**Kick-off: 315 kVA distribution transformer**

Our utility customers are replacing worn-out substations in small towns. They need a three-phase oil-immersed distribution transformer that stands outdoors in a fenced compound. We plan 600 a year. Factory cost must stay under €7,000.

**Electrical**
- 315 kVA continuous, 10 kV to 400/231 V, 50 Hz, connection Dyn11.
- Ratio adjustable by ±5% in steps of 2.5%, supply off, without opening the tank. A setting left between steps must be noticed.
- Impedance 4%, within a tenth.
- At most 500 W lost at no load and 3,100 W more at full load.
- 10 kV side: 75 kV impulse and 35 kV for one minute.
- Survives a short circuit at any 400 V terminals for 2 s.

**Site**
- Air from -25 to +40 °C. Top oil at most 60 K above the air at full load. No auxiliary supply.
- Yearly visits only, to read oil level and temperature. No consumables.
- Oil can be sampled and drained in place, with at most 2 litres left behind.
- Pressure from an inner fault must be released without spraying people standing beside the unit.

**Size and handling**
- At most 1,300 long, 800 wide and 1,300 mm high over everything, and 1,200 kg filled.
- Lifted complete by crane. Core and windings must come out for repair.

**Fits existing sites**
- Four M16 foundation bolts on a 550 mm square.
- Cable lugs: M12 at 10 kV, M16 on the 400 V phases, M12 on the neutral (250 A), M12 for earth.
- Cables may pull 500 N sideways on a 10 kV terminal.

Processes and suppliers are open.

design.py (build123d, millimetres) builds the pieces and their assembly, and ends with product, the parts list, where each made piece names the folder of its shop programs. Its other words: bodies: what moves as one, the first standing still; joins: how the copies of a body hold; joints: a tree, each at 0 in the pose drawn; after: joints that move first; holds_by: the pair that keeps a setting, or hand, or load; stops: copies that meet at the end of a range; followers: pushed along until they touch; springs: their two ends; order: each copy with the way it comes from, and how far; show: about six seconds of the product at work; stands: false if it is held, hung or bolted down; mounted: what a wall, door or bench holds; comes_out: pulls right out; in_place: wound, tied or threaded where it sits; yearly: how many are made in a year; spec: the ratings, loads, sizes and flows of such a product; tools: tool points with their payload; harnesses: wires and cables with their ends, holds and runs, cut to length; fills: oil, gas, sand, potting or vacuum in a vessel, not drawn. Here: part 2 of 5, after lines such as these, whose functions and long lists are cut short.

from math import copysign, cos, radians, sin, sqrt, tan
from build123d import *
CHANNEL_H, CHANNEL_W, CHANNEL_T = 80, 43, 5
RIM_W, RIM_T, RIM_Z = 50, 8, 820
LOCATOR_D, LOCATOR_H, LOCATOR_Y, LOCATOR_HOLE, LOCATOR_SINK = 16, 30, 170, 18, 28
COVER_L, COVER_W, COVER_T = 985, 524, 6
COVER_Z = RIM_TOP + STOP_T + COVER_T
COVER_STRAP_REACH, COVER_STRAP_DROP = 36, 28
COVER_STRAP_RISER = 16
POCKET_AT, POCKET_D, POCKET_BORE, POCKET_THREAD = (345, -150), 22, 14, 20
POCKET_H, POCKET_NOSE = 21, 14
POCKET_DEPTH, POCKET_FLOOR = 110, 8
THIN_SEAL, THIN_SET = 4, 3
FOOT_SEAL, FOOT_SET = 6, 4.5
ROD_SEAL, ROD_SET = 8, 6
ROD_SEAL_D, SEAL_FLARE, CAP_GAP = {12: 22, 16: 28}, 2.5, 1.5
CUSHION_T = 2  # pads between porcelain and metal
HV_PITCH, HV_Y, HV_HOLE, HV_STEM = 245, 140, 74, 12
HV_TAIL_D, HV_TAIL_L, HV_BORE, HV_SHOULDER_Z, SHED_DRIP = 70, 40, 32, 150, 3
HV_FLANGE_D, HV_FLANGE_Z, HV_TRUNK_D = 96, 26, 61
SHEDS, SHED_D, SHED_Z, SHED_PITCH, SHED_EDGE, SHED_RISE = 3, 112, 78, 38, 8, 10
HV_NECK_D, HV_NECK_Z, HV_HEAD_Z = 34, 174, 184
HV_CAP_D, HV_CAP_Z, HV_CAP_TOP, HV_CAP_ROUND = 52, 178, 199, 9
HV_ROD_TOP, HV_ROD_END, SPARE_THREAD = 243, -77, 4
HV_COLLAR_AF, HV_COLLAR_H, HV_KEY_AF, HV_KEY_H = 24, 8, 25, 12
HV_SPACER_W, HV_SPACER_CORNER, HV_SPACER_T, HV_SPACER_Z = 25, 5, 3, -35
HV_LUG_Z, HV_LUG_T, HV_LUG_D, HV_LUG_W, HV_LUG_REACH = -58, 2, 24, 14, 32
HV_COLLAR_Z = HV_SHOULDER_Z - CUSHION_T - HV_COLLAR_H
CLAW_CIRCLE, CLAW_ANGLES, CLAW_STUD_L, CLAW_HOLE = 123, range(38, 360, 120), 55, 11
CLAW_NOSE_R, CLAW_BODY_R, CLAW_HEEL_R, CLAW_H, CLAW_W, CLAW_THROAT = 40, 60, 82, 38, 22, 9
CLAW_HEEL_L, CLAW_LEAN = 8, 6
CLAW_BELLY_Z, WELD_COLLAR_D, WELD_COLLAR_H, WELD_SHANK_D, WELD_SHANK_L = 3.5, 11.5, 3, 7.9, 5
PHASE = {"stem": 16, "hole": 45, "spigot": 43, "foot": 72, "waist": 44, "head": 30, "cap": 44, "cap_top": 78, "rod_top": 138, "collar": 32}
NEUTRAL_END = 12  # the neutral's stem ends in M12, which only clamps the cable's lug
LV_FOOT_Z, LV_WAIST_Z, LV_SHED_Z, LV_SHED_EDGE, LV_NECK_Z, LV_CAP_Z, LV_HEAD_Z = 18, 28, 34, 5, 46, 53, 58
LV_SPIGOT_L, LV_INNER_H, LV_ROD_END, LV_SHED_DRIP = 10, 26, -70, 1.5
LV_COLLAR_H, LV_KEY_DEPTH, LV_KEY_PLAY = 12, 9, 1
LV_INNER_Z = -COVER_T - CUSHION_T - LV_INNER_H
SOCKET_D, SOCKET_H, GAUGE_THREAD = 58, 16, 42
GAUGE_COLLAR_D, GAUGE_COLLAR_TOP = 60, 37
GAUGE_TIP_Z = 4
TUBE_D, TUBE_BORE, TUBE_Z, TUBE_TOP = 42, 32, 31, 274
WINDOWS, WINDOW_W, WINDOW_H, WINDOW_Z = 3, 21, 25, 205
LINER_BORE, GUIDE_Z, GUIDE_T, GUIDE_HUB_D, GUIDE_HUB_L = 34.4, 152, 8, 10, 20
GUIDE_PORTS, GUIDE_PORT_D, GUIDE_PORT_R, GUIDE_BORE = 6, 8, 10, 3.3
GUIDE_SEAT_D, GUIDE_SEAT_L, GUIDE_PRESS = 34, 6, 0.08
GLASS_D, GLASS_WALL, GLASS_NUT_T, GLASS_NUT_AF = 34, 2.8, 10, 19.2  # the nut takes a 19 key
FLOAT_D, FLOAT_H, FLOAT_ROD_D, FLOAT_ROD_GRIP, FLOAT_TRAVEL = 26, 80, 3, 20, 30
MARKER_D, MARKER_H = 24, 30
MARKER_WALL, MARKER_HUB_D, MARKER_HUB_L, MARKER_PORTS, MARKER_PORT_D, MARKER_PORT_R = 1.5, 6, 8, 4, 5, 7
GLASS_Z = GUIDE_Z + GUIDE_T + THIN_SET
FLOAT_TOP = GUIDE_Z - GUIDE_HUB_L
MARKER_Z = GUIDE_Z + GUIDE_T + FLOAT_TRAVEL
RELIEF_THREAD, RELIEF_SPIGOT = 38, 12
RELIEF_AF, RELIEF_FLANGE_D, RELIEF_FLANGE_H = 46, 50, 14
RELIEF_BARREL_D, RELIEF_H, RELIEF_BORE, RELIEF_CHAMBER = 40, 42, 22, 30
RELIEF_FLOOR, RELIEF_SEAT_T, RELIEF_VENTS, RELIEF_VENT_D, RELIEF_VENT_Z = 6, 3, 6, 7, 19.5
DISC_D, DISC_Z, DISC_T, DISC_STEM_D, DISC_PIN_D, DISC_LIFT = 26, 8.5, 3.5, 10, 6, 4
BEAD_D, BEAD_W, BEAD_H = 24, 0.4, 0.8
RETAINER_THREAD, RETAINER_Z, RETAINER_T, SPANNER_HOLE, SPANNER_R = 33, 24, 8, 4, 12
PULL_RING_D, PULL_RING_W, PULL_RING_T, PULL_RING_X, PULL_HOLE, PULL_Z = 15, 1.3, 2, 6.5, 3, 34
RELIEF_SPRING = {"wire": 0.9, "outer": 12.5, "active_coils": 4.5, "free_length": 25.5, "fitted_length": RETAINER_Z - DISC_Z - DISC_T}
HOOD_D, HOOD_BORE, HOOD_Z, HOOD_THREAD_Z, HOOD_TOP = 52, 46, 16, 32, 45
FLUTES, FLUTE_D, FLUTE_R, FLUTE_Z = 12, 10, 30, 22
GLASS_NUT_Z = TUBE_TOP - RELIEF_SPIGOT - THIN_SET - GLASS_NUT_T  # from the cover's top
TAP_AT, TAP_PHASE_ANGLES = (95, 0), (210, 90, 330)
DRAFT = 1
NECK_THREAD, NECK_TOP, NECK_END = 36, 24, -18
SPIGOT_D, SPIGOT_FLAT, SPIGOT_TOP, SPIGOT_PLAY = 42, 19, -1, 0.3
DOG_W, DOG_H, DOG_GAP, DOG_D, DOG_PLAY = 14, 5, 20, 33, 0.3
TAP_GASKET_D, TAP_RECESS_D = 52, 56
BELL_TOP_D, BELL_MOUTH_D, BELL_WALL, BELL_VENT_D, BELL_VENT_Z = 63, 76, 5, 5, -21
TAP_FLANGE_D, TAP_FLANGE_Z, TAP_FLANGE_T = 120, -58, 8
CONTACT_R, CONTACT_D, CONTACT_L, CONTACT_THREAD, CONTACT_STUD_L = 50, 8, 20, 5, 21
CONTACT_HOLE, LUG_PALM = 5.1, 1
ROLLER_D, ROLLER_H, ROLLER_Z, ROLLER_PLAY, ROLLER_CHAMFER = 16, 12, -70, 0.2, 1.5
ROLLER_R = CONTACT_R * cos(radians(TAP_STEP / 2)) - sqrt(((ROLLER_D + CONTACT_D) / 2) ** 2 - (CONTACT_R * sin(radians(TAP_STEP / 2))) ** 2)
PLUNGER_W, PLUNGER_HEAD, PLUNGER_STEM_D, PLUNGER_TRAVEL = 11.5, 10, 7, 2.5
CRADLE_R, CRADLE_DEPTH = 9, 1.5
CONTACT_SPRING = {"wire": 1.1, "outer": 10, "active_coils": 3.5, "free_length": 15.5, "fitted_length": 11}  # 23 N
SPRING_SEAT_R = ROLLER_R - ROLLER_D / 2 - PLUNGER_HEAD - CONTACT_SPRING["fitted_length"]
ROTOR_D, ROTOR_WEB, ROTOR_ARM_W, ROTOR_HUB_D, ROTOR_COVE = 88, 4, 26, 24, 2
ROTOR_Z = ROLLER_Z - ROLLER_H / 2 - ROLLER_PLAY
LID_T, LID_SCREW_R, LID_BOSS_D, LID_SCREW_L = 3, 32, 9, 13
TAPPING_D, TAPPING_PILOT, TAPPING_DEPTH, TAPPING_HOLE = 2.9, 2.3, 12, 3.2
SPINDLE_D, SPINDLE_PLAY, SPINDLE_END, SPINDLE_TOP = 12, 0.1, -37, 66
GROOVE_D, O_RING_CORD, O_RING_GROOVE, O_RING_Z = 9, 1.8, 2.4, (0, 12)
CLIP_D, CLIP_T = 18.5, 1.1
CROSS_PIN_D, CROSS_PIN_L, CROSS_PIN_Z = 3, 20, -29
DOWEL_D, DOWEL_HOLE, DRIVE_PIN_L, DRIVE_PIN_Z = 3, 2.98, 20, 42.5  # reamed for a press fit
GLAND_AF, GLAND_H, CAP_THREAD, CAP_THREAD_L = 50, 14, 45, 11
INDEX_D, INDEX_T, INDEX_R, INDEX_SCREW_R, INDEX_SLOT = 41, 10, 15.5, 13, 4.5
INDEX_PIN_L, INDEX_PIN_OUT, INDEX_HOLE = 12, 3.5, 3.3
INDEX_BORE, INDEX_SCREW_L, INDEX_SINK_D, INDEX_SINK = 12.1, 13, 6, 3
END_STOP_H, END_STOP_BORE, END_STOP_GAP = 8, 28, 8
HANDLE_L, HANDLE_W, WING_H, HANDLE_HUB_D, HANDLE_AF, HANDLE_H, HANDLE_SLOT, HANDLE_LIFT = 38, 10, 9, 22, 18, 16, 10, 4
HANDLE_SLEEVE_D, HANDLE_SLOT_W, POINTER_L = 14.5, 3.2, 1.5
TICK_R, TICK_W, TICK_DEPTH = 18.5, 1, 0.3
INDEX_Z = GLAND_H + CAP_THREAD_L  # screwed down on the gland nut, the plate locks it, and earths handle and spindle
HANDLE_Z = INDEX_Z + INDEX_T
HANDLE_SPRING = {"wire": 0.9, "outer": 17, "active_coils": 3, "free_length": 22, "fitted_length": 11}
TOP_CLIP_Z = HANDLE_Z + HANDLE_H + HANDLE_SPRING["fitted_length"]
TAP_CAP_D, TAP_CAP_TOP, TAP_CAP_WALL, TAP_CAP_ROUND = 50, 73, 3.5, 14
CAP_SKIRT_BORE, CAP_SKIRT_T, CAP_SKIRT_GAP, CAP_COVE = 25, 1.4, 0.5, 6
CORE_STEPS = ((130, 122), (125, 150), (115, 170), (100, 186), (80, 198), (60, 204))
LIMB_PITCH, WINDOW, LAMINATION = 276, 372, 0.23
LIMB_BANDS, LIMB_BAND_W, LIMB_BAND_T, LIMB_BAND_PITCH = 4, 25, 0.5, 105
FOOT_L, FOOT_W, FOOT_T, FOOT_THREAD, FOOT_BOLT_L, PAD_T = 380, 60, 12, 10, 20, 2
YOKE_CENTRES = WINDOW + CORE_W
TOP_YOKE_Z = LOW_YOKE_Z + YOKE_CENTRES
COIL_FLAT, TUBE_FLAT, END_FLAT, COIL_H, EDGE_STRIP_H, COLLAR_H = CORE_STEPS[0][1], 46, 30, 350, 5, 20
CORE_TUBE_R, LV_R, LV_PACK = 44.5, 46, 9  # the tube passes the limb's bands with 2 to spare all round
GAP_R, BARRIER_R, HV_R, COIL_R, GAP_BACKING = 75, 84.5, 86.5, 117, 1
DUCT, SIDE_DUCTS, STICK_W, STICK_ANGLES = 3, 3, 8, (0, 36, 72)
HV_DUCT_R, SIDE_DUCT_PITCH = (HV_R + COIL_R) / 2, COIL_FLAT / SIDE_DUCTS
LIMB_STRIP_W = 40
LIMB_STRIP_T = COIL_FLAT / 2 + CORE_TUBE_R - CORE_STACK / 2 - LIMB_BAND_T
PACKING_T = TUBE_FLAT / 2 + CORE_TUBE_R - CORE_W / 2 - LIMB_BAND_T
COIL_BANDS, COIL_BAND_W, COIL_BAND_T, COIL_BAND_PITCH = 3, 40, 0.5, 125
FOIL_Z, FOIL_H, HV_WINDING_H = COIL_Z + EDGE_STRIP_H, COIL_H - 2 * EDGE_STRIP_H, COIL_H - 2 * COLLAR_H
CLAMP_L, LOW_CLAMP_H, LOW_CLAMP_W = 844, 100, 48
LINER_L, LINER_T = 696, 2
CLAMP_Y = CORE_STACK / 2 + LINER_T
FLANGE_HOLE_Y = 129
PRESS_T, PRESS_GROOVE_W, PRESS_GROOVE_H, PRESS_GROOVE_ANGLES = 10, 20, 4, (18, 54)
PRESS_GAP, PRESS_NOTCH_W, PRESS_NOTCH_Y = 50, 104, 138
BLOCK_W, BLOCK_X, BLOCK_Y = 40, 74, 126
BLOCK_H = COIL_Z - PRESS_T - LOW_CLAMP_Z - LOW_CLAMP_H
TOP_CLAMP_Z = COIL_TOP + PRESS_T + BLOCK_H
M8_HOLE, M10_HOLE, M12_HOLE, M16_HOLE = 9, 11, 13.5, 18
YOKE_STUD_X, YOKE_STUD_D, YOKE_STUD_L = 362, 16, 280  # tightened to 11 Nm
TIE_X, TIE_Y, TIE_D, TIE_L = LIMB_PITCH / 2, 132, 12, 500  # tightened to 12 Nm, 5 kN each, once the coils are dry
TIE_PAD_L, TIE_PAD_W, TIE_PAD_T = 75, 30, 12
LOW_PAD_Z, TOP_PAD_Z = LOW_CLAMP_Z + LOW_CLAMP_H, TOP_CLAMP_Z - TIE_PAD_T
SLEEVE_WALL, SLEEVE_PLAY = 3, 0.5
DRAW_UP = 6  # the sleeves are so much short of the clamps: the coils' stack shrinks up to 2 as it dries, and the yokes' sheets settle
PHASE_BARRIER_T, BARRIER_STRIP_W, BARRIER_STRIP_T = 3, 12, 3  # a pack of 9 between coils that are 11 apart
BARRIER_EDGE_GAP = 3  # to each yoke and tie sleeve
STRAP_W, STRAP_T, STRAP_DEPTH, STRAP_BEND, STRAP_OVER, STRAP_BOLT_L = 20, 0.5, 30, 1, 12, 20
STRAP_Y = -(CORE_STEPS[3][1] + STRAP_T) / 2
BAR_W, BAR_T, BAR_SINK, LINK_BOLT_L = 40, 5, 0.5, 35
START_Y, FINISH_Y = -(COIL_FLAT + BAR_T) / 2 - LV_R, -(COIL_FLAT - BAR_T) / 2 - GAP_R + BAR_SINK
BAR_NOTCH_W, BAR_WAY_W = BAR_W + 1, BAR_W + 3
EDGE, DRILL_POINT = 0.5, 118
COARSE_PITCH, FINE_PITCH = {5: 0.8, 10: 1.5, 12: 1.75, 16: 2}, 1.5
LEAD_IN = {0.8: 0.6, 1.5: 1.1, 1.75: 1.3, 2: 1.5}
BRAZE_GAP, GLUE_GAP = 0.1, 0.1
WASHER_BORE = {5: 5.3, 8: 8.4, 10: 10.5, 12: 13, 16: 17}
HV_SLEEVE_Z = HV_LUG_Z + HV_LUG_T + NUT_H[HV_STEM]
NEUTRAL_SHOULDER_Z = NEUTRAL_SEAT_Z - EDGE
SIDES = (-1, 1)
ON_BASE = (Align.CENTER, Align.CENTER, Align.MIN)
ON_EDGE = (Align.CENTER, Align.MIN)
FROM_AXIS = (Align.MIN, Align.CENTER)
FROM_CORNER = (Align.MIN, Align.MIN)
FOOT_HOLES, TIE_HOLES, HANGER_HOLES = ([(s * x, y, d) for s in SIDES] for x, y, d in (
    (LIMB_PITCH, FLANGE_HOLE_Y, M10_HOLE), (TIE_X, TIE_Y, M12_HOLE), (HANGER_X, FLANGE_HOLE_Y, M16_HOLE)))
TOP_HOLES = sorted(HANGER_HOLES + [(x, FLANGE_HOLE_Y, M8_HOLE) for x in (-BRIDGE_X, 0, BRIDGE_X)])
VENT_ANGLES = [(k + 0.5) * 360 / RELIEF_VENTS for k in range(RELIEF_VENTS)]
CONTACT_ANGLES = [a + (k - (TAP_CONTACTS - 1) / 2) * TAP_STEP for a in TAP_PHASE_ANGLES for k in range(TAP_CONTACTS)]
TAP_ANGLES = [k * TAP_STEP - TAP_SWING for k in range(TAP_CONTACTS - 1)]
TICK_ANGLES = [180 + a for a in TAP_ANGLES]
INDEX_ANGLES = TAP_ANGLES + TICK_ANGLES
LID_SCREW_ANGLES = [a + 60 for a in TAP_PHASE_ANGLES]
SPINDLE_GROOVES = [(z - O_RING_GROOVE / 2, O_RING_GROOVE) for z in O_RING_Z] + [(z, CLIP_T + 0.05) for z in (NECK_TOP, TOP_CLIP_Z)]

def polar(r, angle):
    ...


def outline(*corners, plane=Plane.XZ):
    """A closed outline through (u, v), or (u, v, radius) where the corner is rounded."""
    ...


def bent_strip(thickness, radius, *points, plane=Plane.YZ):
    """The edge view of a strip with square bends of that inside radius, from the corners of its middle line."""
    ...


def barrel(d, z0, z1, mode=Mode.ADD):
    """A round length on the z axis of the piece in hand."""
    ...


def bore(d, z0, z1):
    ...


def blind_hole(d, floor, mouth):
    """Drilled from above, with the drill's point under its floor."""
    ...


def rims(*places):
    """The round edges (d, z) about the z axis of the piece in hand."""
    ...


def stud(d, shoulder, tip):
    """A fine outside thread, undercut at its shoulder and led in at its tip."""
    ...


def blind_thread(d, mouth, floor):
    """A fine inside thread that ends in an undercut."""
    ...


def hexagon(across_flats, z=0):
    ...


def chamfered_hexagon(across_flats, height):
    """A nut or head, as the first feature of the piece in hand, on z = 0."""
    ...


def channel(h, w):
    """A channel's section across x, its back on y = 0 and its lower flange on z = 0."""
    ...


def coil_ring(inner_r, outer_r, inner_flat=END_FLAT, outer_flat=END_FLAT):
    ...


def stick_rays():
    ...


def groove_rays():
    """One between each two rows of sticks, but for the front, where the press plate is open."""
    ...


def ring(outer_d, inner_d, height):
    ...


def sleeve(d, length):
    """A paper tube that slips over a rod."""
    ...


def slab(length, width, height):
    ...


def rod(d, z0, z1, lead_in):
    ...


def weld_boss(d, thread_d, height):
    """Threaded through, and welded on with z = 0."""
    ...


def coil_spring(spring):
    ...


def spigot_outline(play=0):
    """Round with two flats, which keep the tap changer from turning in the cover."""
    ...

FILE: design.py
def make_cover_earth_strap():
    """About a corner bolt: it loops round the skirt, toward +x, and bonds the cover to the tank's rim."""
    top, rim, low = STRAP_T / 2, RIM_Z - COVER_Z - STRAP_T / 2, -COVER_STRAP_DROP
    with BuildPart() as strap:
        extrude(bent_strip(STRAP_T, STRAP_BEND, (-STRAP_OVER, top), (COVER_STRAP_REACH, top), (COVER_STRAP_REACH, low), (COVER_STRAP_RISER, low),
                           (COVER_STRAP_RISER, rim), (-STRAP_OVER, rim), plane=Plane.XZ), STRAP_W / 2, both=True)
        bore(M10_HOLE, low, STRAP_T)
    return strap.part


def make_gauge_socket():
    return weld_boss(SOCKET_D, GAUGE_THREAD, SOCKET_H)  # M42 x 1.5


def make_thermometer_pocket():
    with BuildPart() as pocket:
        barrel(POCKET_D, -POCKET_DEPTH, POCKET_H)
        chamfer(rims((POCKET_D, -POCKET_DEPTH)), 2 * EDGE)
        stud(POCKET_THREAD, POCKET_H, POCKET_H + POCKET_NOSE)
        blind_hole(POCKET_BORE, POCKET_FLOOR - POCKET_DEPTH, POCKET_H + POCKET_NOSE)
    return pocket.part


# Bushings; z = 0 is the cover's top

def make_hv_porcelain():
    """The sheds are hollowed underneath, so that rain drips off their edges."""
    trunk, shed, stem = HV_TRUNK_D / 2, SHED_D / 2, HV_STEM / 2 + 1
    sheds = []
    for k in range(SHEDS):
        under = SHED_Z + k * SHED_PITCH - SHED_EDGE / 2
        sheds += [(trunk, under + SHED_DRIP, 4), (shed, under, 3.5), (shed, under + SHED_EDGE, 5), (trunk, under + SHED_EDGE + SHED_RISE, 6)]
    with BuildPart() as porcelain:
        revolve(outline((HV_BORE / 2, -HV_TAIL_L, 2), (HV_TAIL_D / 2, -HV_TAIL_L, 6), (HV_TAIL_D / 2, FOOT_SET), (HV_FLANGE_D / 2, FOOT_SET, 2),
                        (HV_FLANGE_D / 2, HV_FLANGE_Z, 2), (trunk, HV_FLANGE_Z, 5), *sheds[:-1],
                        (HV_NECK_D / 2, HV_NECK_Z, 4), (HV_NECK_D / 2, HV_HEAD_Z, 2), (stem, HV_HEAD_Z), (stem, HV_SHOULDER_Z),
                        (HV_BORE / 2, HV_SHOULDER_Z, 2)), Axis.Z)
        with BuildSketch(Plane.XY.offset(HV_SHOULDER_Z)):  # two flats hold the rod's collar while its nuts are tightened
            Circle(HV_BORE / 2 + 1)
            Rectangle(HV_TRUNK_D, HV_KEY_AF, mode=Mode.SUBTRACT)
        extrude(amount=-HV_KEY_H)
    return porcelain.part


def bushing_cap(d, z0, z1, rounding, head_d, head_z, stem):
    """A porcelain cup that shades the rod seal; its cone presses the seal on the head and into the rod."""
    skirt, mouth, hole, seal = head_d / 2 + CAP_GAP, head_z + CAP_GAP, stem / 2 + 1, ROD_SEAL_D[stem] / 2
    with BuildPart() as cap:
        revolve(outline((skirt, z0, 1), (d / 2, z0, 2), (d / 2, z1, rounding), (hole, z1), (hole, mouth), (skirt, mouth)), Axis.Z)
        with Locations((0, 0, mouth)):
            Cone(seal + SEAL_FLARE, seal, ROD_SET - CAP_GAP, align=ON_BASE, mode=Mode.SUBTRACT)
    return cap.part


def make_hv_cap():
    return bushing_cap(HV_CAP_D, HV_CAP_Z, HV_CAP_TOP, HV_CAP_ROUND, HV_NECK_D, HV_HEAD_Z, HV_STEM)


def make_hv_rod():
    return rod(HV_STEM, HV_ROD_END, HV_ROD_TOP, LEAD_IN[COARSE_PITCH[HV_STEM]])  # stud M12 at both ends


def rod_collar(across_flats, stem, height):
    """Brazed on a bushing's rod and held in the porcelain, it keeps the rod from turning with its nuts."""
    with BuildPart() as collar:
        extrude(hexagon(across_flats), height)
        bore(stem + BRAZE_GAP, 0, height)
    return collar.part


def make_hv_rod_collar():
    return rod_collar(HV_COLLAR_AF, HV_STEM, HV_COLLAR_H)


def make_hv_collar_pad():
    return ring(HV_COLLAR_AF, HV_STEM + 1, CUSHION_T)


def make_hv_rod_sleeve():
    """Covers the rod where it passes the cover's earthed edge."""
    return sleeve(HV_STEM, HV_COLLAR_Z - HV_SLEEVE_Z)


def make_hv_rod_spacer():
    """Its corners centre the rod in the porcelain's tail; oil rises past its sides."""
    with BuildPart() as spacer:
        with BuildSketch():
            RectangleRounded(HV_SPACER_W, HV_SPACER_W, HV_SPACER_CORNER)
            Circle((HV_STEM + GLUE_GAP) / 2 + SLEEVE_WALL, mode=Mode.SUBTRACT)
        extrude(amount=HV_SPACER_T)
    return spacer.part


def make_hv_lug():
    """The eye is clamped on the rod; two leads of the delta are brazed to the tongue."""
    with BuildPart() as lug:
        with BuildSketch() as blank:
            Rectangle(HV_LUG_REACH, HV_LUG_W, align=FROM_AXIS)
            Circle(HV_LUG_D / 2)
            fillet(blank.vertices().filter_by(lambda v: v.X > 0), 3)
            Circle(WASHER_BORE[HV_STEM] / 2, mode=Mode.SUBTRACT)
        extrude(amount=HV_LUG_T)
    return lug.part


def make_hv_foot_gasket():
    return ring(HV_FLANGE_D - 2, HV_TAIL_D + 1, FOOT_SEAL)


def make_small_rod_seal():
    return ring(ROD_SEAL_D[HV_STEM], HV_STEM, ROD_SEAL)


def make_claw():
    """About its stud: the nose, toward -x, bears on the porcelain's flange and the heel on the cover."""
    nose, body, heel = (r - CLAW_CIRCLE / 2 for r in (CLAW_NOSE_R, CLAW_BODY_R, CLAW_HEEL_R))
    with BuildPart() as claw:
        extrude(outline((body, CLAW_BELLY_Z, 1), (heel - CLAW_HEEL_L - 2, CLAW_BELLY_Z, 1), (heel - CLAW_HEEL_L, 0, 1), (heel, 0, 1),
                        (heel - CLAW_LEAN, CLAW_H, 4), (nose, CLAW_H, 4), (nose, HV_FLANGE_Z, 1), (body, HV_FLANGE_Z, CLAW_THROAT)), CLAW_W / 2, both=True)
        bore(CLAW_HOLE, 0, CLAW_H)
    return claw.part


def lv_porcelain(size):
    hole, spigot, foot, waist, head = size["stem"] / 2 + 1, size["spigot"] / 2, size["foot"] / 2, size["waist"] / 2, size["head"] / 2
    with BuildPart() as porcelain:
        revolve(outline((hole, -LV_SPIGOT_L), (spigot, -LV_SPIGOT_L, 1), (spigot, FOOT_SET), (foot, FOOT_SET, 2), (foot, LV_FOOT_Z, 7),
                        (waist, LV_WAIST_Z, 3), (waist, LV_SHED_Z + LV_SHED_DRIP, 3), (foot, LV_SHED_Z, 2), (foot, LV_SHED_Z + LV_SHED_EDGE, 3),
                        (waist - 1, LV_NECK_Z, 3), (head, LV_CAP_Z, 3), (head, LV_HEAD_Z, 1), (hole, LV_HEAD_Z)), Axis.Z)
    return porcelain.part


def inner_insulator(size):
    with BuildPart() as insulator:
        barrel(size["foot"] - 2, LV_INNER_Z, LV_INNER_Z + LV_INNER_H)
        fillet(insulator.edges().sort_by(Axis.Z)[0], 5)
        bore(size["hole"] + 1, -LV_SPIGOT_L - 4, 0)
        bore(size["stem"] + 2, LV_INNER_Z, 0)
        with BuildSketch(Plane.XY.offset(LV_INNER_Z)) as key:  # holds the rod's collar
            add(hexagon(size["collar"] + LV_KEY_PLAY))
            fillet(key.vertices(), 1.5)
        extrude(amount=LV_KEY_DEPTH, mode=Mode.SUBTRACT)
    return insulator.part


def make_lv_porcelain():
    return lv_porcelain(PHASE)


def make_lv_cap():
    return bushing_cap(PHASE["cap"], LV_CAP_Z, PHASE["cap_top"], 4, PHASE["head"], LV_HEAD_Z, PHASE["stem"])


def make_lv_inner_insulator():
    return inner_insulator(PHASE)


def make_lv_rod():
    return rod(PHASE["stem"], LV_ROD_END, PHASE["rod_top"], LEAD_IN[COARSE_PITCH[PHASE["stem"]]])  # stud M16 at both ends


def make_lv_rod_collar():
    return rod_collar(PHASE["collar"], PHASE["stem"], LV_COLLAR_H)


def make_lv_collar_pad():
    return ring(PHASE["collar"], PHASE["stem"] + 1, CUSHION_T)


def make_lv_foot_gasket():
    return ring(PHASE["foot"] - 6, PHASE["hole"], FOOT_SEAL)


def make_lv_inner_pad():
    return ring(PHASE["foot"] - 2, PHASE["spigot"], CUSHION_T)


def make_large_rod_seal():
    return ring(ROD_SEAL_D[PHASE["stem"]], PHASE["stem"], ROD_SEAL)


def make_neutral_rod():
    """The phases' rod, with its top turned down to M12. The current leaves the M16 thread through the nut on which the lug is clamped."""
    with BuildPart() as stem:
        barrel(PHASE["stem"], LV_ROD_END, NEUTRAL_SHOULDER_Z)
        barrel(NEUTRAL_END, NEUTRAL_SHOULDER_Z, PHASE["rod_top"])
        chamfer(rims((PHASE["stem"], LV_ROD_END), (PHASE["stem"], NEUTRAL_SHOULDER_Z)), LEAD_IN[COARSE_PITCH[PHASE["stem"]]])
        chamfer(rims((NEUTRAL_END, PHASE["rod_top"])), LEAD_IN[COARSE_PITCH[NEUTRAL_END]])
    return stem.part


# Oil gauge; z = 0 is the cover's top

def make_gauge_foot():
    shoulder = SOCKET_H + THIN_SET
    with BuildPart() as foot:
        barrel(GAUGE_COLLAR_D, shoulder, GAUGE_COLLAR_TOP)
        chamfer(rims((GAUGE_COLLAR_D, GAUGE_COLLAR_TOP)), 2)
        chamfer(rims((GAUGE_COLLAR_D, shoulder)), EDGE)
        stud(GAUGE_THREAD, shoulder, GAUGE_TIP_Z)
        bore(TUBE_BORE, GAUGE_TIP_Z, TUBE_Z)
        bore(TUBE_D + 0.2, TUBE_Z, GAUGE_COLLAR_TOP)
    return foot.part


def window_outline():
    with BuildSketch() as window:
        RectangleRounded(WINDOW_W, WINDOW_H, 3.5)
    return window.sketch


def make_gauge_tube():
    with BuildPart() as tube:
        barrel(TUBE_D, TUBE_Z, TUBE_TOP)
        bore(TUBE_BORE, TUBE_Z, GUIDE_Z)
        bore(GUIDE_SEAT_D, GUIDE_Z, TUBE_TOP)
        with Locations((0, 0, GUIDE_Z + GUIDE_SEAT_L)):  # leads the guide into its seat
            Cone(GUIDE_SEAT_D / 2, LINER_BORE / 2, GUIDE_T - GUIDE_SEAT_L, align=ON_BASE, mode=Mode.SUBTRACT)
        bore(LINER_BORE, GUIDE_Z + GUIDE_T, TUBE_TOP)
        blind_thread(RELIEF_THREAD, TUBE_TOP, GLASS_NUT_Z)
        with BuildSketch(*[Plane.YZ.rotated((0, 0, k * 360 / WINDOWS)) for k in range(WINDOWS)]), Locations((0, WINDOW_Z)):
            add(window_outline())
        extrude(amount=TUBE_D, mode=Mode.SUBTRACT)
    return tube.part


def make_gauge_gasket():
    return ring(SOCKET_D, GAUGE_THREAD + 1, THIN_SEAL)


def make_float_guide():
    """Guides the rod, and stops the float going up and the marker going down."""
    with BuildPart() as guide:
        barrel(GUIDE_SEAT_D + GUIDE_PRESS, GUIDE_Z, GUIDE_Z + GUIDE_T)
        chamfer(rims((GUIDE_SEAT_D + GUIDE_PRESS, GUIDE_Z)), EDGE)
        barrel(GUIDE_HUB_D, FLOAT_TOP, GUIDE_Z)
        bore(GUIDE_BORE, FLOAT_TOP, GUIDE_Z + GUIDE_T)
        with PolarLocations(GUIDE_PORT_R, GUIDE_PORTS):
            bore(GUIDE_PORT_D, FLOAT_TOP, GUIDE_Z + GUIDE_T)
    return guide.part


def make_gauge_glass():
    return ring(GLASS_D, GLASS_D - 2 * GLASS_WALL, GLASS_NUT_Z - THIN_SET - GLASS_Z)


def make_glass_seal():
    return ring(LINER_BORE, GLASS_D - 2 * GLASS_WALL, THIN_SEAL)


def make_glass_nut():
    """Screwed home on the tube's shoulder, it keeps the glass sealed while the relief valve is out; oil is poured through its hexagon."""
    faces_z = GLASS_NUT_Z, GLASS_NUT_Z + GLASS_NUT_T
    with BuildPart() as nut:
        barrel(RELIEF_THREAD, *faces_z)
        chamfer(rims(*[(RELIEF_THREAD, z) for z in faces_z]), LEAD_IN[FINE_PITCH])
        extrude(hexagon(GLASS_NUT_AF, GLASS_NUT_Z), GLASS_NUT_T, mode=Mode.SUBTRACT)
    return nut.part


def make_float():
    with BuildPart() as body:
        barrel(FLOAT_D, FLOAT_TOP - FLOAT_H, FLOAT_TOP)
        fillet(body.edges().filter_by(GeomType.CIRCLE), 4)
        bore(FLOAT_ROD_D + GLUE_GAP, FLOAT_TOP - FLOAT_ROD_GRIP, FLOAT_TOP)
    return body.part


def make_float_rod():
    return rod(FLOAT_ROD_D, FLOAT_TOP - FLOAT_ROD_GRIP, MARKER_Z + MARKER_HUB_L, 0.2)


def make_level_marker():
    """A light cup on the float rod, which shows in the windows while the tank is full."""
    r, hub, hole = MARKER_D / 2, MARKER_HUB_D / 2, (FLOAT_ROD_D + GLUE_GAP) / 2
    floor, hub_top, top, lean = MARKER_Z + MARKER_WALL, MARKER_Z + MARKER_HUB_L, MARKER_Z + MARKER_H, MARKER_H * tan(radians(DRAFT))
    with BuildPart() as marker:
        revolve(outline((hole, MARKER_Z), (r - lean, MARKER_Z, 1.5), (r, top), (r - MARKER_WALL, top), (r - MARKER_WALL - lean, floor, 0.4),
                        (hub + lean / 2, floor, 0.4), (hub, hub_top), (hole, hub_top)), Axis.Z)
        with PolarLocations(MARKER_PORT_R, MARKER_PORTS):
            bore(MARKER_PORT_D, MARKER_Z, floor)  # oil and gas pass through
    return marker.part


# Relief valve; z = 0 is the top of the gauge tube

def make_relief_valve_body():
    with BuildPart() as body:
        barrel(RELIEF_FLANGE_D, 0, RELIEF_FLANGE_H)
        chamfer(rims((RELIEF_FLANGE_D, 0), (RELIEF_FLANGE_D, RELIEF_FLANGE_H)), EDGE)
        extrude(hexagon(RELIEF_AF), RELIEF_FLANGE_H, mode=Mode.INTERSECT)
        stud(RELIEF_THREAD, 0, -RELIEF_SPIGOT)
        barrel(RELIEF_BARREL_D, RELIEF_FLANGE_H, RELIEF_H)
        chamfer(rims((RELIEF_BARREL_D, RELIEF_H)), LEAD_IN[FINE_PITCH])
        bore(RELIEF_BORE, -RELIEF_SPIGOT, RELIEF_FLOOR)
        bore(RELIEF_CHAMBER, RELIEF_FLOOR, RETAINER_Z)
        blind_thread(RETAINER_THREAD, RELIEF_H, RETAINER_Z)
        with Locations((0, 0, RELIEF_VENT_Z)), PolarLocations(RELIEF_BARREL_D / 2, RELIEF_VENTS, start_angle=VENT_ANGLES[0]):
            Cylinder(RELIEF_VENT_D / 2, RELIEF_BARREL_D / 2, rotation=(0, 90, 0), mode=Mode.SUBTRACT)
    return body.part


def make_relief_seat():
    return ring(RELIEF_CHAMBER, RELIEF_BORE, RELIEF_SEAT_T)


def make_relief_disc():
    """It seals on a narrow bead, whose circle and the spring's 11 N set the pressure at which it lifts; a ring in its pin lifts it by hand."""
    pin_d, pin_top = DISC_PIN_D - 0.1, RELIEF_H - DISC_LIFT - 0.5
    with BuildPart() as disc:
        barrel(DISC_D, DISC_Z, DISC_Z + DISC_T)
        barrel(DISC_STEM_D, DISC_Z, RETAINER_Z - DISC_LIFT)
        barrel(pin_d, DISC_Z, pin_top)
        bore(BEAD_D - BEAD_W, DISC_Z, DISC_Z + BEAD_H)
        chamfer(rims((DISC_D, DISC_Z)), (DISC_D - BEAD_D - BEAD_W) / 2)
        chamfer(rims((DISC_STEM_D, RETAINER_Z - DISC_LIFT), (pin_d, pin_top)), EDGE)
        with Locations((0, 0, PULL_Z)):
            Cylinder(PULL_HOLE / 2, DISC_PIN_D, rotation=(90, 0, 0), mode=Mode.SUBTRACT)
    return disc.part


def make_relief_retainer():
    """Screwed home on the body's shoulder, it gives the spring its load and guides the disc."""
    faces_z = RETAINER_Z, RETAINER_Z + RETAINER_T
    with BuildPart() as retainer:
        barrel(RETAINER_THREAD, *faces_z)
        bore(DISC_PIN_D, *faces_z)
        chamfer(rims(*[(RETAINER_THREAD, z) for z in faces_z]), LEAD_IN[FINE_PITCH])
        chamfer(rims((DISC_PIN_D, RETAINER_Z)), EDGE)
        with PolarLocations(SPANNER_R, 2):
            bore(SPANNER_HOLE, *faces_z)  # for a pin spanner
    return retainer.part


def make_relief_hood():
    """Keeps rain out, and turns what the valve vents downward; unscrewed, it frees the pull ring."""
    with BuildPart() as hood:
        barrel(HOOD_D, HOOD_Z, HOOD_TOP)
        fillet(rims((HOOD_D, HOOD_TOP)), 2)
        bore(HOOD_BORE, HOOD_Z, HOOD_THREAD_Z)
        chamfer(rims((HOOD_D, HOOD_Z), (HOOD_BORE, HOOD_Z)), EDGE)
        blind_thread(RELIEF_BARREL_D, HOOD_THREAD_Z, RELIEF_H)
        with PolarLocations(FLUTE_R, FLUTES, start_angle=180 / FLUTES):
            bore(FLUTE_D, FLUTE_Z, HOOD_TOP)
    return hood.part


def make_relief_spring():
    return coil_spring(RELIEF_SPRING)


# Tap changer; z = 0 is the cover's top

def cored_for_spindle(z0, z1):
    """The tapered hole that a moulding has before it is reamed."""
    wide = SPINDLE_D / 2 - 0.2
    with Locations((0, 0, z0)):
        Cone(wide, wide - (z1 - z0) * tan(radians(DRAFT)), z1 - z0, align=ON_BASE, mode=Mode.SUBTRACT)


def dog_outline():
    """Two dogs on the neck key the index plate, so that its screws take no torque."""
    with BuildSketch(Plane.XY.offset(NECK_TOP)) as dogs:
        Circle(DOG_D / 2)
        Rectangle(DOG_W, 2 * DOG_D, mode=Mode.INTERSECT)
        Rectangle(DOG_D, DOG_GAP, mode=Mode.SUBTRACT)
    return dogs.sketch


def tap_base_moulding():
    """A bell that hangs by its threaded neck and carries the fixed contacts on its flange; the rim round its gasket meets the cover."""
    shoulder, flange_top = -COVER_T - THIN_SET, TAP_FLANGE_Z + TAP_FLANGE_T
    with BuildPart() as base:
        revolve(outline((0, NECK_END), (BELL_TOP_D / 2 - BELL_WALL + 1, NECK_END, 2), (BELL_MOUTH_D / 2 - BELL_WALL + 1, TAP_FLANGE_Z, 2),
                        (TAP_FLANGE_D / 2, TAP_FLANGE_Z), (TAP_FLANGE_D / 2 - 0.5, flange_top, 1), (BELL_MOUTH_D / 2, flange_top, 2),
                        (BELL_TOP_D / 2, -COVER_T, 1), (TAP_RECESS_D / 2 + 0.2, -COVER_T), (TAP_RECESS_D / 2, shoulder, 0.5),
                        (NECK_THREAD / 2, shoulder), (NECK_THREAD / 2, NECK_TOP), (0, NECK_TOP)), Axis.Z)
        with BuildSketch(Plane.XY.offset(shoulder)):
            add(spigot_outline())
        extrude(amount=SPIGOT_TOP - shoulder, taper=DRAFT)
        chamfer(rims((NECK_THREAD, NECK_TOP)), LEAD_IN[FINE_PITCH])
        extrude(dog_outline(), DOG_H, taper=DRAFT)
        with Locations(*[(*polar(CONTACT_R, a), TAP_FLANGE_Z) for a in CONTACT_ANGLES]):
            Cone(CONTACT_HOLE / 2, CONTACT_HOLE / 2 + TAP_FLANGE_T * tan(radians(DRAFT)), TAP_FLANGE_T, align=ON_BASE, mode=Mode.SUBTRACT)
        cored_for_spindle(NECK_END, NECK_TOP)
        with Locations((0, 0, NECK_END)):  # leads the O-rings in
            Cone(SPINDLE_D / 2 + 1, SPINDLE_D / 2 - 1, 2 / tan(radians(20)), align=ON_BASE, mode=Mode.SUBTRACT)
    return base.part


def make_tap_base():
    with BuildPart() as base:
        add(tap_base_moulding())
        bore(SPINDLE_D, NECK_END, NECK_TOP)
        with Locations((0, 0, BELL_VENT_Z)):
            Cylinder(BELL_VENT_D / 2, BELL_MOUTH_D, rotation=(0, 90, 0), mode=Mode.SUBTRACT)  # lets the air out of the bell
        with PolarLocations(INDEX_SCREW_R, 2, start_angle=90):
            bore(TAPPING_PILOT, NECK_TOP + DOG_H - TAPPING_DEPTH, NECK_TOP + DOG_H)
    return base.part


def make_tap_gasket():
    return ring(TAP_GASKET_D, SPIGOT_D + 1, THIN_SEAL)


def make_gland_nut():
    with BuildPart() as nut:
        chamfered_hexagon(GLAND_AF, GLAND_H)
        stud(CAP_THREAD, GLAND_H, INDEX_Z)
        bore(NECK_THREAD, 0, INDEX_Z)
        chamfer(rims((NECK_THREAD, 0), (NECK_THREAD, INDEX_Z)), EDGE)
    return nut.part


def make_fixed_contact():
    with BuildPart() as contact:
        barrel(CONTACT_D, -CONTACT_L, 0)
        fillet(contact.edges().sort_by(Axis.Z)[0], 3)
        barrel(CONTACT_THREAD, 0, CONTACT_STUD_L)
        chamfer(rims((CONTACT_THREAD, CONTACT_STUD_L)), LEAD_IN[COARSE_PITCH[CONTACT_THREAD]])
    return contact.part


def rotor_pocket():
    """The room for a spring, its plunger and the roller, along +x and open below; its walls are coved into its roof."""
    depth = 2 * (ROLLER_Z - ROTOR_Z)
    seat, step = SPRING_SEAT_R - depth * tan(radians(DRAFT)), ROLLER_R - ROLLER_D / 2 - PLUNGER_TRAVEL - 0.5
    with BuildPart() as pocket:
        for start, width in ((seat, PLUNGER_W), (step, ROLLER_D)):
            with BuildSketch(Plane.XY.offset(ROTOR_Z)), Locations((start, 0)):
                Rectangle(ROTOR_D / 2, width + 4 * ROLLER_PLAY, align=FROM_AXIS)
            way = extrude(amount=depth, taper=DRAFT, mode=Mode.PRIVATE)
            add(way.fillet(ROTOR_COVE, way.edges() - way.edges().group_by(Axis.Z)[0]))
    return pocket.part


def tap_rotor_moulding():
    """Insulating shaft and drive plate; three pockets guide rollers, plungers and springs."""
    web, depth, hub_top = 2 * ROLLER_Z - ROTOR_Z, 2 * (ROLLER_Z - ROTOR_Z), NECK_END - ROLLER_PLAY
    rim, lean = ROTOR_D / 2, tan(radians(DRAFT))
    with BuildPart() as rotor:
        barrel(2 * ROTOR_D, web, web + ROTOR_WEB)
        with BuildSketch(Plane.XY.offset(web)):
            Circle(ROTOR_HUB_D / 2)
        extrude(amount=hub_top - web, taper=DRAFT)
        with BuildSketch(Plane.XY.offset(web)) as arms:
            with Locations(*[Rot(Z=a) for a in TAP_PHASE_ANGLES]):
                Rectangle(rim + ROTOR_COVE, ROTOR_ARM_W, align=FROM_AXIS)
            fillet(arms.vertices().sort_by_distance((0, 0, 0))[:len(TAP_PHASE_ANGLES)], 2 * ROTOR_COVE)
        extrude(amount=-depth, taper=DRAFT)
        with Locations(*[(*polar(LID_SCREW_R, a), ROTOR_Z) for a in LID_SCREW_ANGLES]):
            Cone(LID_BOSS_D / 2, LID_BOSS_D / 2 + 0.3, depth, align=ON_BASE)
        web_faces = rotor.faces().filter_by(Plane.XY).sort_by(SortBy.AREA)[-2:]
        fillet([edge for face in web_faces for root in face.inner_wires() for edge in root.edges()], ROTOR_COVE)
        revolve(outline((0, ROTOR_Z), (rim - depth * lean, ROTOR_Z), (rim, web), (rim - (hub_top - web) * lean, hub_top), (0, hub_top)), Axis.Z, mode=Mode.INTERSECT)
        pocket = rotor_pocket()
        with Locations(*[Rot(Z=a) for a in TAP_PHASE_ANGLES]):
            add(pocket, mode=Mode.SUBTRACT)
        cored_for_spindle(ROTOR_Z, hub_top)
    return rotor.part


def make_tap_rotor():
    with BuildPart() as rotor:
        add(tap_rotor_moulding())
        bore(SPINDLE_D, ROTOR_Z, NECK_END)
        with Locations(*[polar(LID_SCREW_R, a) for a in LID_SCREW_ANGLES]):
            bore(TAPPING_PILOT, ROTOR_Z, ROTOR_Z + TAPPING_DEPTH)
        with Locations((0, 0, CROSS_PIN_Z)):
            Cylinder(CROSS_PIN_D / 2, ROTOR_HUB_D, rotation=(90, 0, 0), mode=Mode.SUBTRACT)
    return rotor.part


def make_rotor_lid():
    with BuildPart() as lid:
        with BuildSketch():
            Circle(ROTOR_D / 2)
            Circle(SPINDLE_D / 2, mode=Mode.SUBTRACT)
            with Locations(*[polar(LID_SCREW_R, a) for a in LID_SCREW_ANGLES]):
                Circle(TAPPING_HOLE / 2, mode=Mode.SUBTRACT)
        extrude(amount=LID_T)
    return lid.part


def make_contact_roller():
    return rod(ROLLER_D, -ROLLER_H / 2, ROLLER_H / 2, ROLLER_CHAMFER)


def make_contact_plunger():
    """Of insulation, so that the spring, which bears on z = 0, is not live. Its square head is keyed in the rotor's pocket and cradles the roller."""
    stem_l = CONTACT_SPRING["fitted_length"] - PLUNGER_TRAVEL
    with BuildPart() as plunger:
        with BuildSketch():
            RectangleRounded(ROLLER_H, PLUNGER_W, ROTOR_COVE)
        extrude(amount=PLUNGER_HEAD + CRADLE_DEPTH, taper=DRAFT)
        with Locations((0, 0, PLUNGER_HEAD + CRADLE_R)):
            Cylinder(CRADLE_R, 2 * ROLLER_H, rotation=(0, -90, 0), mode=Mode.SUBTRACT)
        with BuildSketch():
            Circle(PLUNGER_STEM_D / 2)
        extrude(amount=-stem_l, taper=DRAFT)
        chamfer(plunger.edges().sort_by(Axis.Z)[0], EDGE)
    return plunger.part


def make_contact_spring():
    return coil_spring(CONTACT_SPRING)


def make_tap_spindle():
    with BuildPart() as spindle:
        barrel(SPINDLE_D - SPINDLE_PLAY, SPINDLE_END, SPINDLE_TOP)
        chamfer(spindle.edges().filter_by(GeomType.CIRCLE), 2 * EDGE)
        with BuildSketch(Plane.XZ):
            for z, width in SPINDLE_GROOVES:
                with Locations((GROOVE_D / 2, z)):
                    Rectangle(SPINDLE_D, width, align=FROM_CORNER)
        revolve(axis=Axis.Z, mode=Mode.SUBTRACT)
        for d, z in ((CROSS_PIN_D, CROSS_PIN_Z), (DOWEL_HOLE, DRIVE_PIN_Z)):
            with Locations((0, 0, z)):
                Cylinder(d / 2, SPINDLE_D, rotation=(90, 0, 0), mode=Mode.SUBTRACT)
    return spindle.part


def index_blank():
    """As turned, with a rim from which the end stops are milled."""
    top = INDEX_T + END_STOP_H
    with BuildPart() as blank:
        barrel(INDEX_D, 0, top)
        bore(INDEX_BORE, 0, INDEX_T)
        bore(END_STOP_BORE, INDEX_T, top)
        bore(CLIP_D + 1.5, 0, CLIP_T + 0.4)
        chamfer(rims((INDEX_D, 0), (INDEX_D, top)), EDGE)
    return blank.part


def make_index_plate():
    """Five pairs of holes lock the handle's two pins, in shear. At each end of the swing both wings meet a solid stop; the slot underneath takes the base's dogs."""
    with BuildPart() as plate:
        add(index_blank())
        Box(DOG_W + DOG_PLAY, 2 * INDEX_D, INDEX_SLOT, align=ON_BASE, mode=Mode.SUBTRACT)
        with BuildSketch(Plane.XY.offset(INDEX_T)):
            Rectangle(END_STOP_GAP, 2 * INDEX_D)
            for a in TAP_ANGLES:
                Rectangle(INDEX_D + HANDLE_W, HANDLE_W, rotation=a)
        extrude(amount=END_STOP_H, mode=Mode.SUBTRACT)
        with Locations(*[polar(INDEX_R, a) for a in INDEX_ANGLES]):
            bore(INDEX_HOLE, 0, INDEX_T)
        with PolarLocations(INDEX_SCREW_R, 2, start_angle=90):
            bore(TAPPING_HOLE, 0, INDEX_T)
            bore(INDEX_SINK_D, INDEX_T - INDEX_SINK, INDEX_T)
        with BuildSketch(Plane.XY.offset(INDEX_T)), Locations(*[Rot(Z=a) * Pos((TICK_R + INDEX_D / 2) / 2, 0) for a in TICK_ANGLES]):
            SlotCenterToCenter(INDEX_D / 2 - TICK_R, TICK_W)  # a tick for each position, under the handle's point
        extrude(amount=-TICK_DEPTH, mode=Mode.SUBTRACT)
    return plate.part


def handle_outline():
    x, y = HANDLE_L / 2, HANDLE_W / 2
    with BuildSketch() as wings:
        add(outline((x, -y, 1.5), (x, y, 1.5), (POINTER_L - x, y, 0.5), (-x, 0, 0.5), (POINTER_L - x, -y, 0.5), plane=Plane.XY))
        Circle(HANDLE_HUB_D / 2)
        fillet(wings.vertices().filter_by(lambda v: abs(v.X) < HANDLE_HUB_D / 2 and abs(v.Y) > 1), 5.5)
    return wings.sketch


def make_tap_handle():
    """Lifted by its wings and turned with the HV terminals' spanner. Its slot turns the spindle's drive pin; its sleeve ends the lift against the clip."""
    with BuildPart() as handle:
        extrude(handle_outline(), WING_H)
        extrude(hexagon(HANDLE_AF), HANDLE_H)
        barrel(HANDLE_SLEEVE_D, HANDLE_H, TOP_CLIP_Z - HANDLE_Z - HANDLE_LIFT)
        bore(SPINDLE_D, 0, TOP_CLIP_Z - HANDLE_Z)
        Box(HANDLE_SLOT_W, HANDLE_L, HANDLE_SLOT, align=ON_BASE, mode=Mode.SUBTRACT)
        with PolarLocations(INDEX_R, 2):
            bore(DOWEL_HOLE, 0, WING_H)
    return handle.part


def make_handle_spring():
    return coil_spring(HANDLE_SPRING)

def make_tap_cap():
    """Its inner skirt meets the wings of a handle that has not dropped into a tap, and the cap will not go home."""
    height, r, thread = TAP_CAP_TOP - GLAND_H, TAP_CAP_D / 2, CAP_THREAD / 2
    inner, lean = r - TAP_CAP_WALL, 0.8
    skirt, tip, roof = CAP_SKIRT_BORE / 2, HANDLE_Z + WING_H + CAP_SKIRT_GAP - GLAND_H, height - TAP_CAP_WALL
    with BuildPart() as cap:
        revolve(outline((thread, 0), (r, 0), (r - lean, height, TAP_CAP_ROUND), (0, height), (0, roof), (skirt - lean / 2, roof, 1),
                        (skirt, tip), (skirt + CAP_SKIRT_T, tip), (skirt + CAP_SKIRT_T + lean / 2, roof, 1),
                        (inner - lean, roof - CAP_COVE, CAP_COVE), (inner, CAP_THREAD_L + 4), (thread, CAP_THREAD_L + 2)), Axis.Z)
    return cap.part


# Core

def make_outer_limb():
    """The left limb, about its middle; its long edge is outside."""
    z = YOKE_CENTRES / 2
    with BuildPart() as limb:
        for width, stack in CORE_STEPS:
            w = width / 2
            extrude(outline((-w, -z - w), (w, -z + w), (w, z - w), (-w, z + w)), stack / 2, both=True)
    return limb.part


def make_middle_limb():
    z = YOKE_CENTRES / 2
    with BuildPart() as limb:
        for width, stack in CORE_STEPS:
            w = width / 2
            extrude(outline((0, -z), (w, -z + w), (w, z - w), (0, z), (-w, z - w), (-w, -z + w)), stack / 2, both=True)
    return limb.part


def make_limb_band():
    """Resin-glass tape, drawn tight over the corners of the packets."""
    quarter = [(width / 2, stack / 2) for width, stack in CORE_STEPS]
    half = quarter + [(-x, y) for x, y in reversed(quarter)]
    limb = outline(*half, *[(-x, -y) for x, y in half], plane=Plane.XY)
    with BuildPart() as band:
        with BuildSketch():
            add(limb)
            offset(amount=LIMB_BAND_T)
            add(limb, mode=Mode.SUBTRACT)
        extrude(amount=LIMB_BAND_W / 2, both=True)
    return band.part


def yoke_sheet(width, outward):
    """Mitred at both ends, with a vee for the middle limb."""
    x, w, z = LIMB_PITCH, width / 2, outward * width / 2
    return outline((-x - w, z), (x + w, z), (x - w, -z), (w, -z), (0, 0), (-w, -z), (-x + w, -z))


def make_lower_yoke():
    with BuildPart() as yoke:
        for width, stack in CORE_STEPS:
            extrude(yoke_sheet(width, -1), stack / 2, both=True)
    return yoke.part


def make_upper_yoke():
    with BuildPart() as yoke:
        for width, stack in CORE_STEPS:
            extrude(yoke_sheet(width, 1), stack / 2, both=True)
        with Locations((0, STRAP_Y, TOP_CLAMP_Z + CHANNEL_H - STRAP_DEPTH - TOP_YOKE_Z)):
            Box(STRAP_W, STRAP_T, STRAP_DEPTH, align=ON_BASE, mode=Mode.SUBTRACT)  # the earth strap lies between two packets
    return yoke.part


def make_core_earth_strap():
    with BuildPart() as strap:
        extrude(bent_strip(STRAP_T, STRAP_BEND, (STRAP_Y, -STRAP_DEPTH), (STRAP_Y, STRAP_T / 2), (-FLANGE_HOLE_Y - STRAP_OVER, STRAP_T / 2)), STRAP_W / 2, both=True)
        with Locations((0, -FLANGE_HOLE_Y)):
            bore(M8_HOLE, 0, STRAP_T)
    return strap.part


# Clamping frame

def yoke_clamp(h, w, lower_holes, upper_holes):
    """A channel with the yoke studs' holes in its web and holes (x, y in the tank, d) in its flanges."""
    with BuildPart() as clamp:
        extrude(channel(h, w), CLAMP_L / 2, both=True)
        with Locations(*[(s * YOKE_STUD_X, 0, h / 2) for s in SIDES]):
            Cylinder(M16_HOLE / 2, 2 * CHANNEL_T, rotation=(90, 0, 0), mode=Mode.SUBTRACT)
        for z, holes in ((0, lower_holes), (h - CHANNEL_T, upper_holes)):
            for x, y, d in holes:
                with Locations((x, y - CLAMP_Y)):
                    bore(d, z, z + CHANNEL_T)
    return clamp.part


def make_lower_clamp():
    return yoke_clamp(LOW_CLAMP_H, LOW_CLAMP_W, FOOT_HOLES, TIE_HOLES)


def make_upper_clamp():
    return yoke_clamp(CHANNEL_H, CHANNEL_W, TIE_HOLES, TOP_HOLES)


def make_tie_pad():
    """Welded on the clamp's flange, it spreads the tie rod's pull along the web."""
    with BuildPart() as pad:
        Box(TIE_PAD_L, TIE_PAD_W, TIE_PAD_T, align=ON_BASE)
        bore(M12_HOLE, 0, TIE_PAD_T)
    return pad.part


def make_clamp_liner():
    return slab(LINER_L, LINER_T, CHANNEL_H)


def make_core_foot():
    with BuildPart() as foot:
        Box(FOOT_W, FOOT_L, FOOT_T, align=ON_BASE)
        with GridLocations(0, 2 * FLANGE_HOLE_Y, 1, 2):
            bore(FOOT_THREAD, 0, FOOT_T)
        with GridLocations(0, 2 * LOCATOR_Y, 1, 2):
            bore(LOCATOR_HOLE, 0, FOOT_T)
            Cone(LOCATOR_SINK / 2, 0, LOCATOR_SINK / 2, align=ON_BASE, mode=Mode.SUBTRACT)  # finds the locator, and clears its weld
    return foot.part


def make_foot_pad():
    return slab(FOOT_W, CORE_STEPS[1][1], PAD_T)


def make_stud_sleeve():
    return sleeve(YOKE_STUD_D, 2 * CLAMP_Y - DRAW_UP)


def make_tie_sleeve():
    return sleeve(TIE_D, TOP_PAD_Z - LOW_PAD_Z - TIE_PAD_T - DRAW_UP)


def make_press_block():
    return slab(BLOCK_W, BLOCK_W, BLOCK_H)


def make_press_plate():
    """Bears on the coil with z = 0, where a groove lets the oil into every duct; open for the LV bars, notched for the HV leads."""
    with BuildPart() as plate:
        extrude(coil_ring(CORE_TUBE_R, COIL_R, TUBE_FLAT), PRESS_T)
        with BuildSketch():
            Rectangle(PRESS_GAP, LIMB_PITCH, align=(Align.CENTER, Align.MAX))
            with Locations((0, PRESS_NOTCH_Y)):
                RectangleRounded(PRESS_NOTCH_W, COIL_R, 6, align=ON_EDGE)
        extrude(amount=PRESS_T, mode=Mode.SUBTRACT)
        with BuildSketch(), Locations(*groove_rays()):
            Rectangle(2 * COIL_R, PRESS_GROOVE_W, align=FROM_AXIS)
        extrude(amount=PRESS_GROOVE_H, mode=Mode.SUBTRACT)
    return plate.part


def make_phase_barrier():
    return slab(PHASE_BARRIER_T, 2 * (TIE_Y - SLEEVE_WALL - BARRIER_EDGE_GAP) - TIE_D, WINDOW - 2 * BARRIER_EDGE_GAP)


def make_barrier_strip():
    """Holds the phase barrier off a coil, so that oil rises between them."""
    return slab(BARRIER_STRIP_T, BARRIER_STRIP_W, HV_WINDING_H)


# Coils; z = 0 is their lower end

def make_core_tube():
    with BuildPart() as tube:
        extrude(coil_ring(CORE_TUBE_R, LV_R, TUBE_FLAT, TUBE_FLAT), COIL_H)
    return tube.part


def make_limb_strip():
    return slab(LIMB_STRIP_W, LIMB_STRIP_T, COIL_H + 2 * PRESS_T)


def make_limb_packing():
    """Driven in between the limb and the core tube's flat side, which a short circuit would press inward."""
    return slab(PACKING_T, COIL_FLAT, COIL_H + 2 * PRESS_T)


def oil_ducts(space):
    """What is left of a ring between the upright sticks that are wound in."""
    with BuildSketch() as ducts:
        add(space)
        with Locations(*stick_rays()):
            Rectangle(COIL_R, STICK_W, align=FROM_AXIS, mode=Mode.SUBTRACT)
    return ducts.sketch


def lv_ducts():
    """Between two packs of 13 turns; in front the packs close up, to pass between the bars."""
    with BuildSketch() as ducts:
        add(oil_ducts(coil_ring(LV_R + LV_PACK, GAP_R - LV_PACK, TUBE_FLAT)))
        Rectangle(2 * TUBE_FLAT, LIMB_PITCH, align=(Align.CENTER, Align.MAX), mode=Mode.SUBTRACT)
    return ducts.sketch


def lv_layers(height, way_w):
    """The start bar lies under the first turn and the finish bar on the last, with 18.5 between them."""
    with BuildPart() as layers:
        with BuildSketch():
            add(coil_ring(LV_R, GAP_R, TUBE_FLAT))
            add(lv_ducts(), mode=Mode.SUBTRACT)
            with Locations((0, START_Y + BAR_T / 2), (0, FINISH_Y - BAR_T / 2)):
                Rectangle(way_w, 2 * BAR_T, mode=Mode.SUBTRACT)
        extrude(amount=height)
    return layers.part


def make_lv_winding():
    """One turn of foil to a layer, with 0.08 of paper between: 17.7 in all."""
    return lv_layers(FOIL_H, BAR_W)


def make_edge_strip():
    """Paper that is wound in beside the foil, so that the press plates do not bear on its edges; the bars pass it with room at both sides."""
    return lv_layers(EDGE_STRIP_H, BAR_WAY_W)


def make_gap_board():
    """Ribbed board that keeps the oil duct between the LV and HV windings open."""
    with BuildPart() as board:
        extrude(coil_ring(GAP_R, BARRIER_R), COIL_H)
        extrude(oil_ducts(coil_ring(GAP_R + GAP_BACKING, HV_R)), COIL_H, mode=Mode.SUBTRACT)
    return board.part


def make_barrier_tube():
    with BuildPart() as tube:
        extrude(coil_ring(BARRIER_R, HV_R), COIL_H)
    return tube.part


def hv_layers(height):
    with BuildPart() as layers:
        extrude(coil_ring(HV_R, COIL_R), height)
        extrude(oil_ducts(coil_ring(HV_DUCT_R - DUCT / 2, HV_DUCT_R + DUCT / 2)), height, mode=Mode.SUBTRACT)
    return layers.part


def make_hv_winding():
    """Twelve layers of 99 turns of enamelled flat wire, with 0.45 of paper between. It is broken at the duct, up which six flat tap strips rise."""
    return hv_layers(HV_WINDING_H)


def make_coil_band():
    """Resin-glass tape over the last layer of wire."""
    with BuildPart() as band:
        extrude(coil_ring(COIL_R, COIL_R + COIL_BAND_T), COIL_BAND_W / 2, both=True)
    return band.part
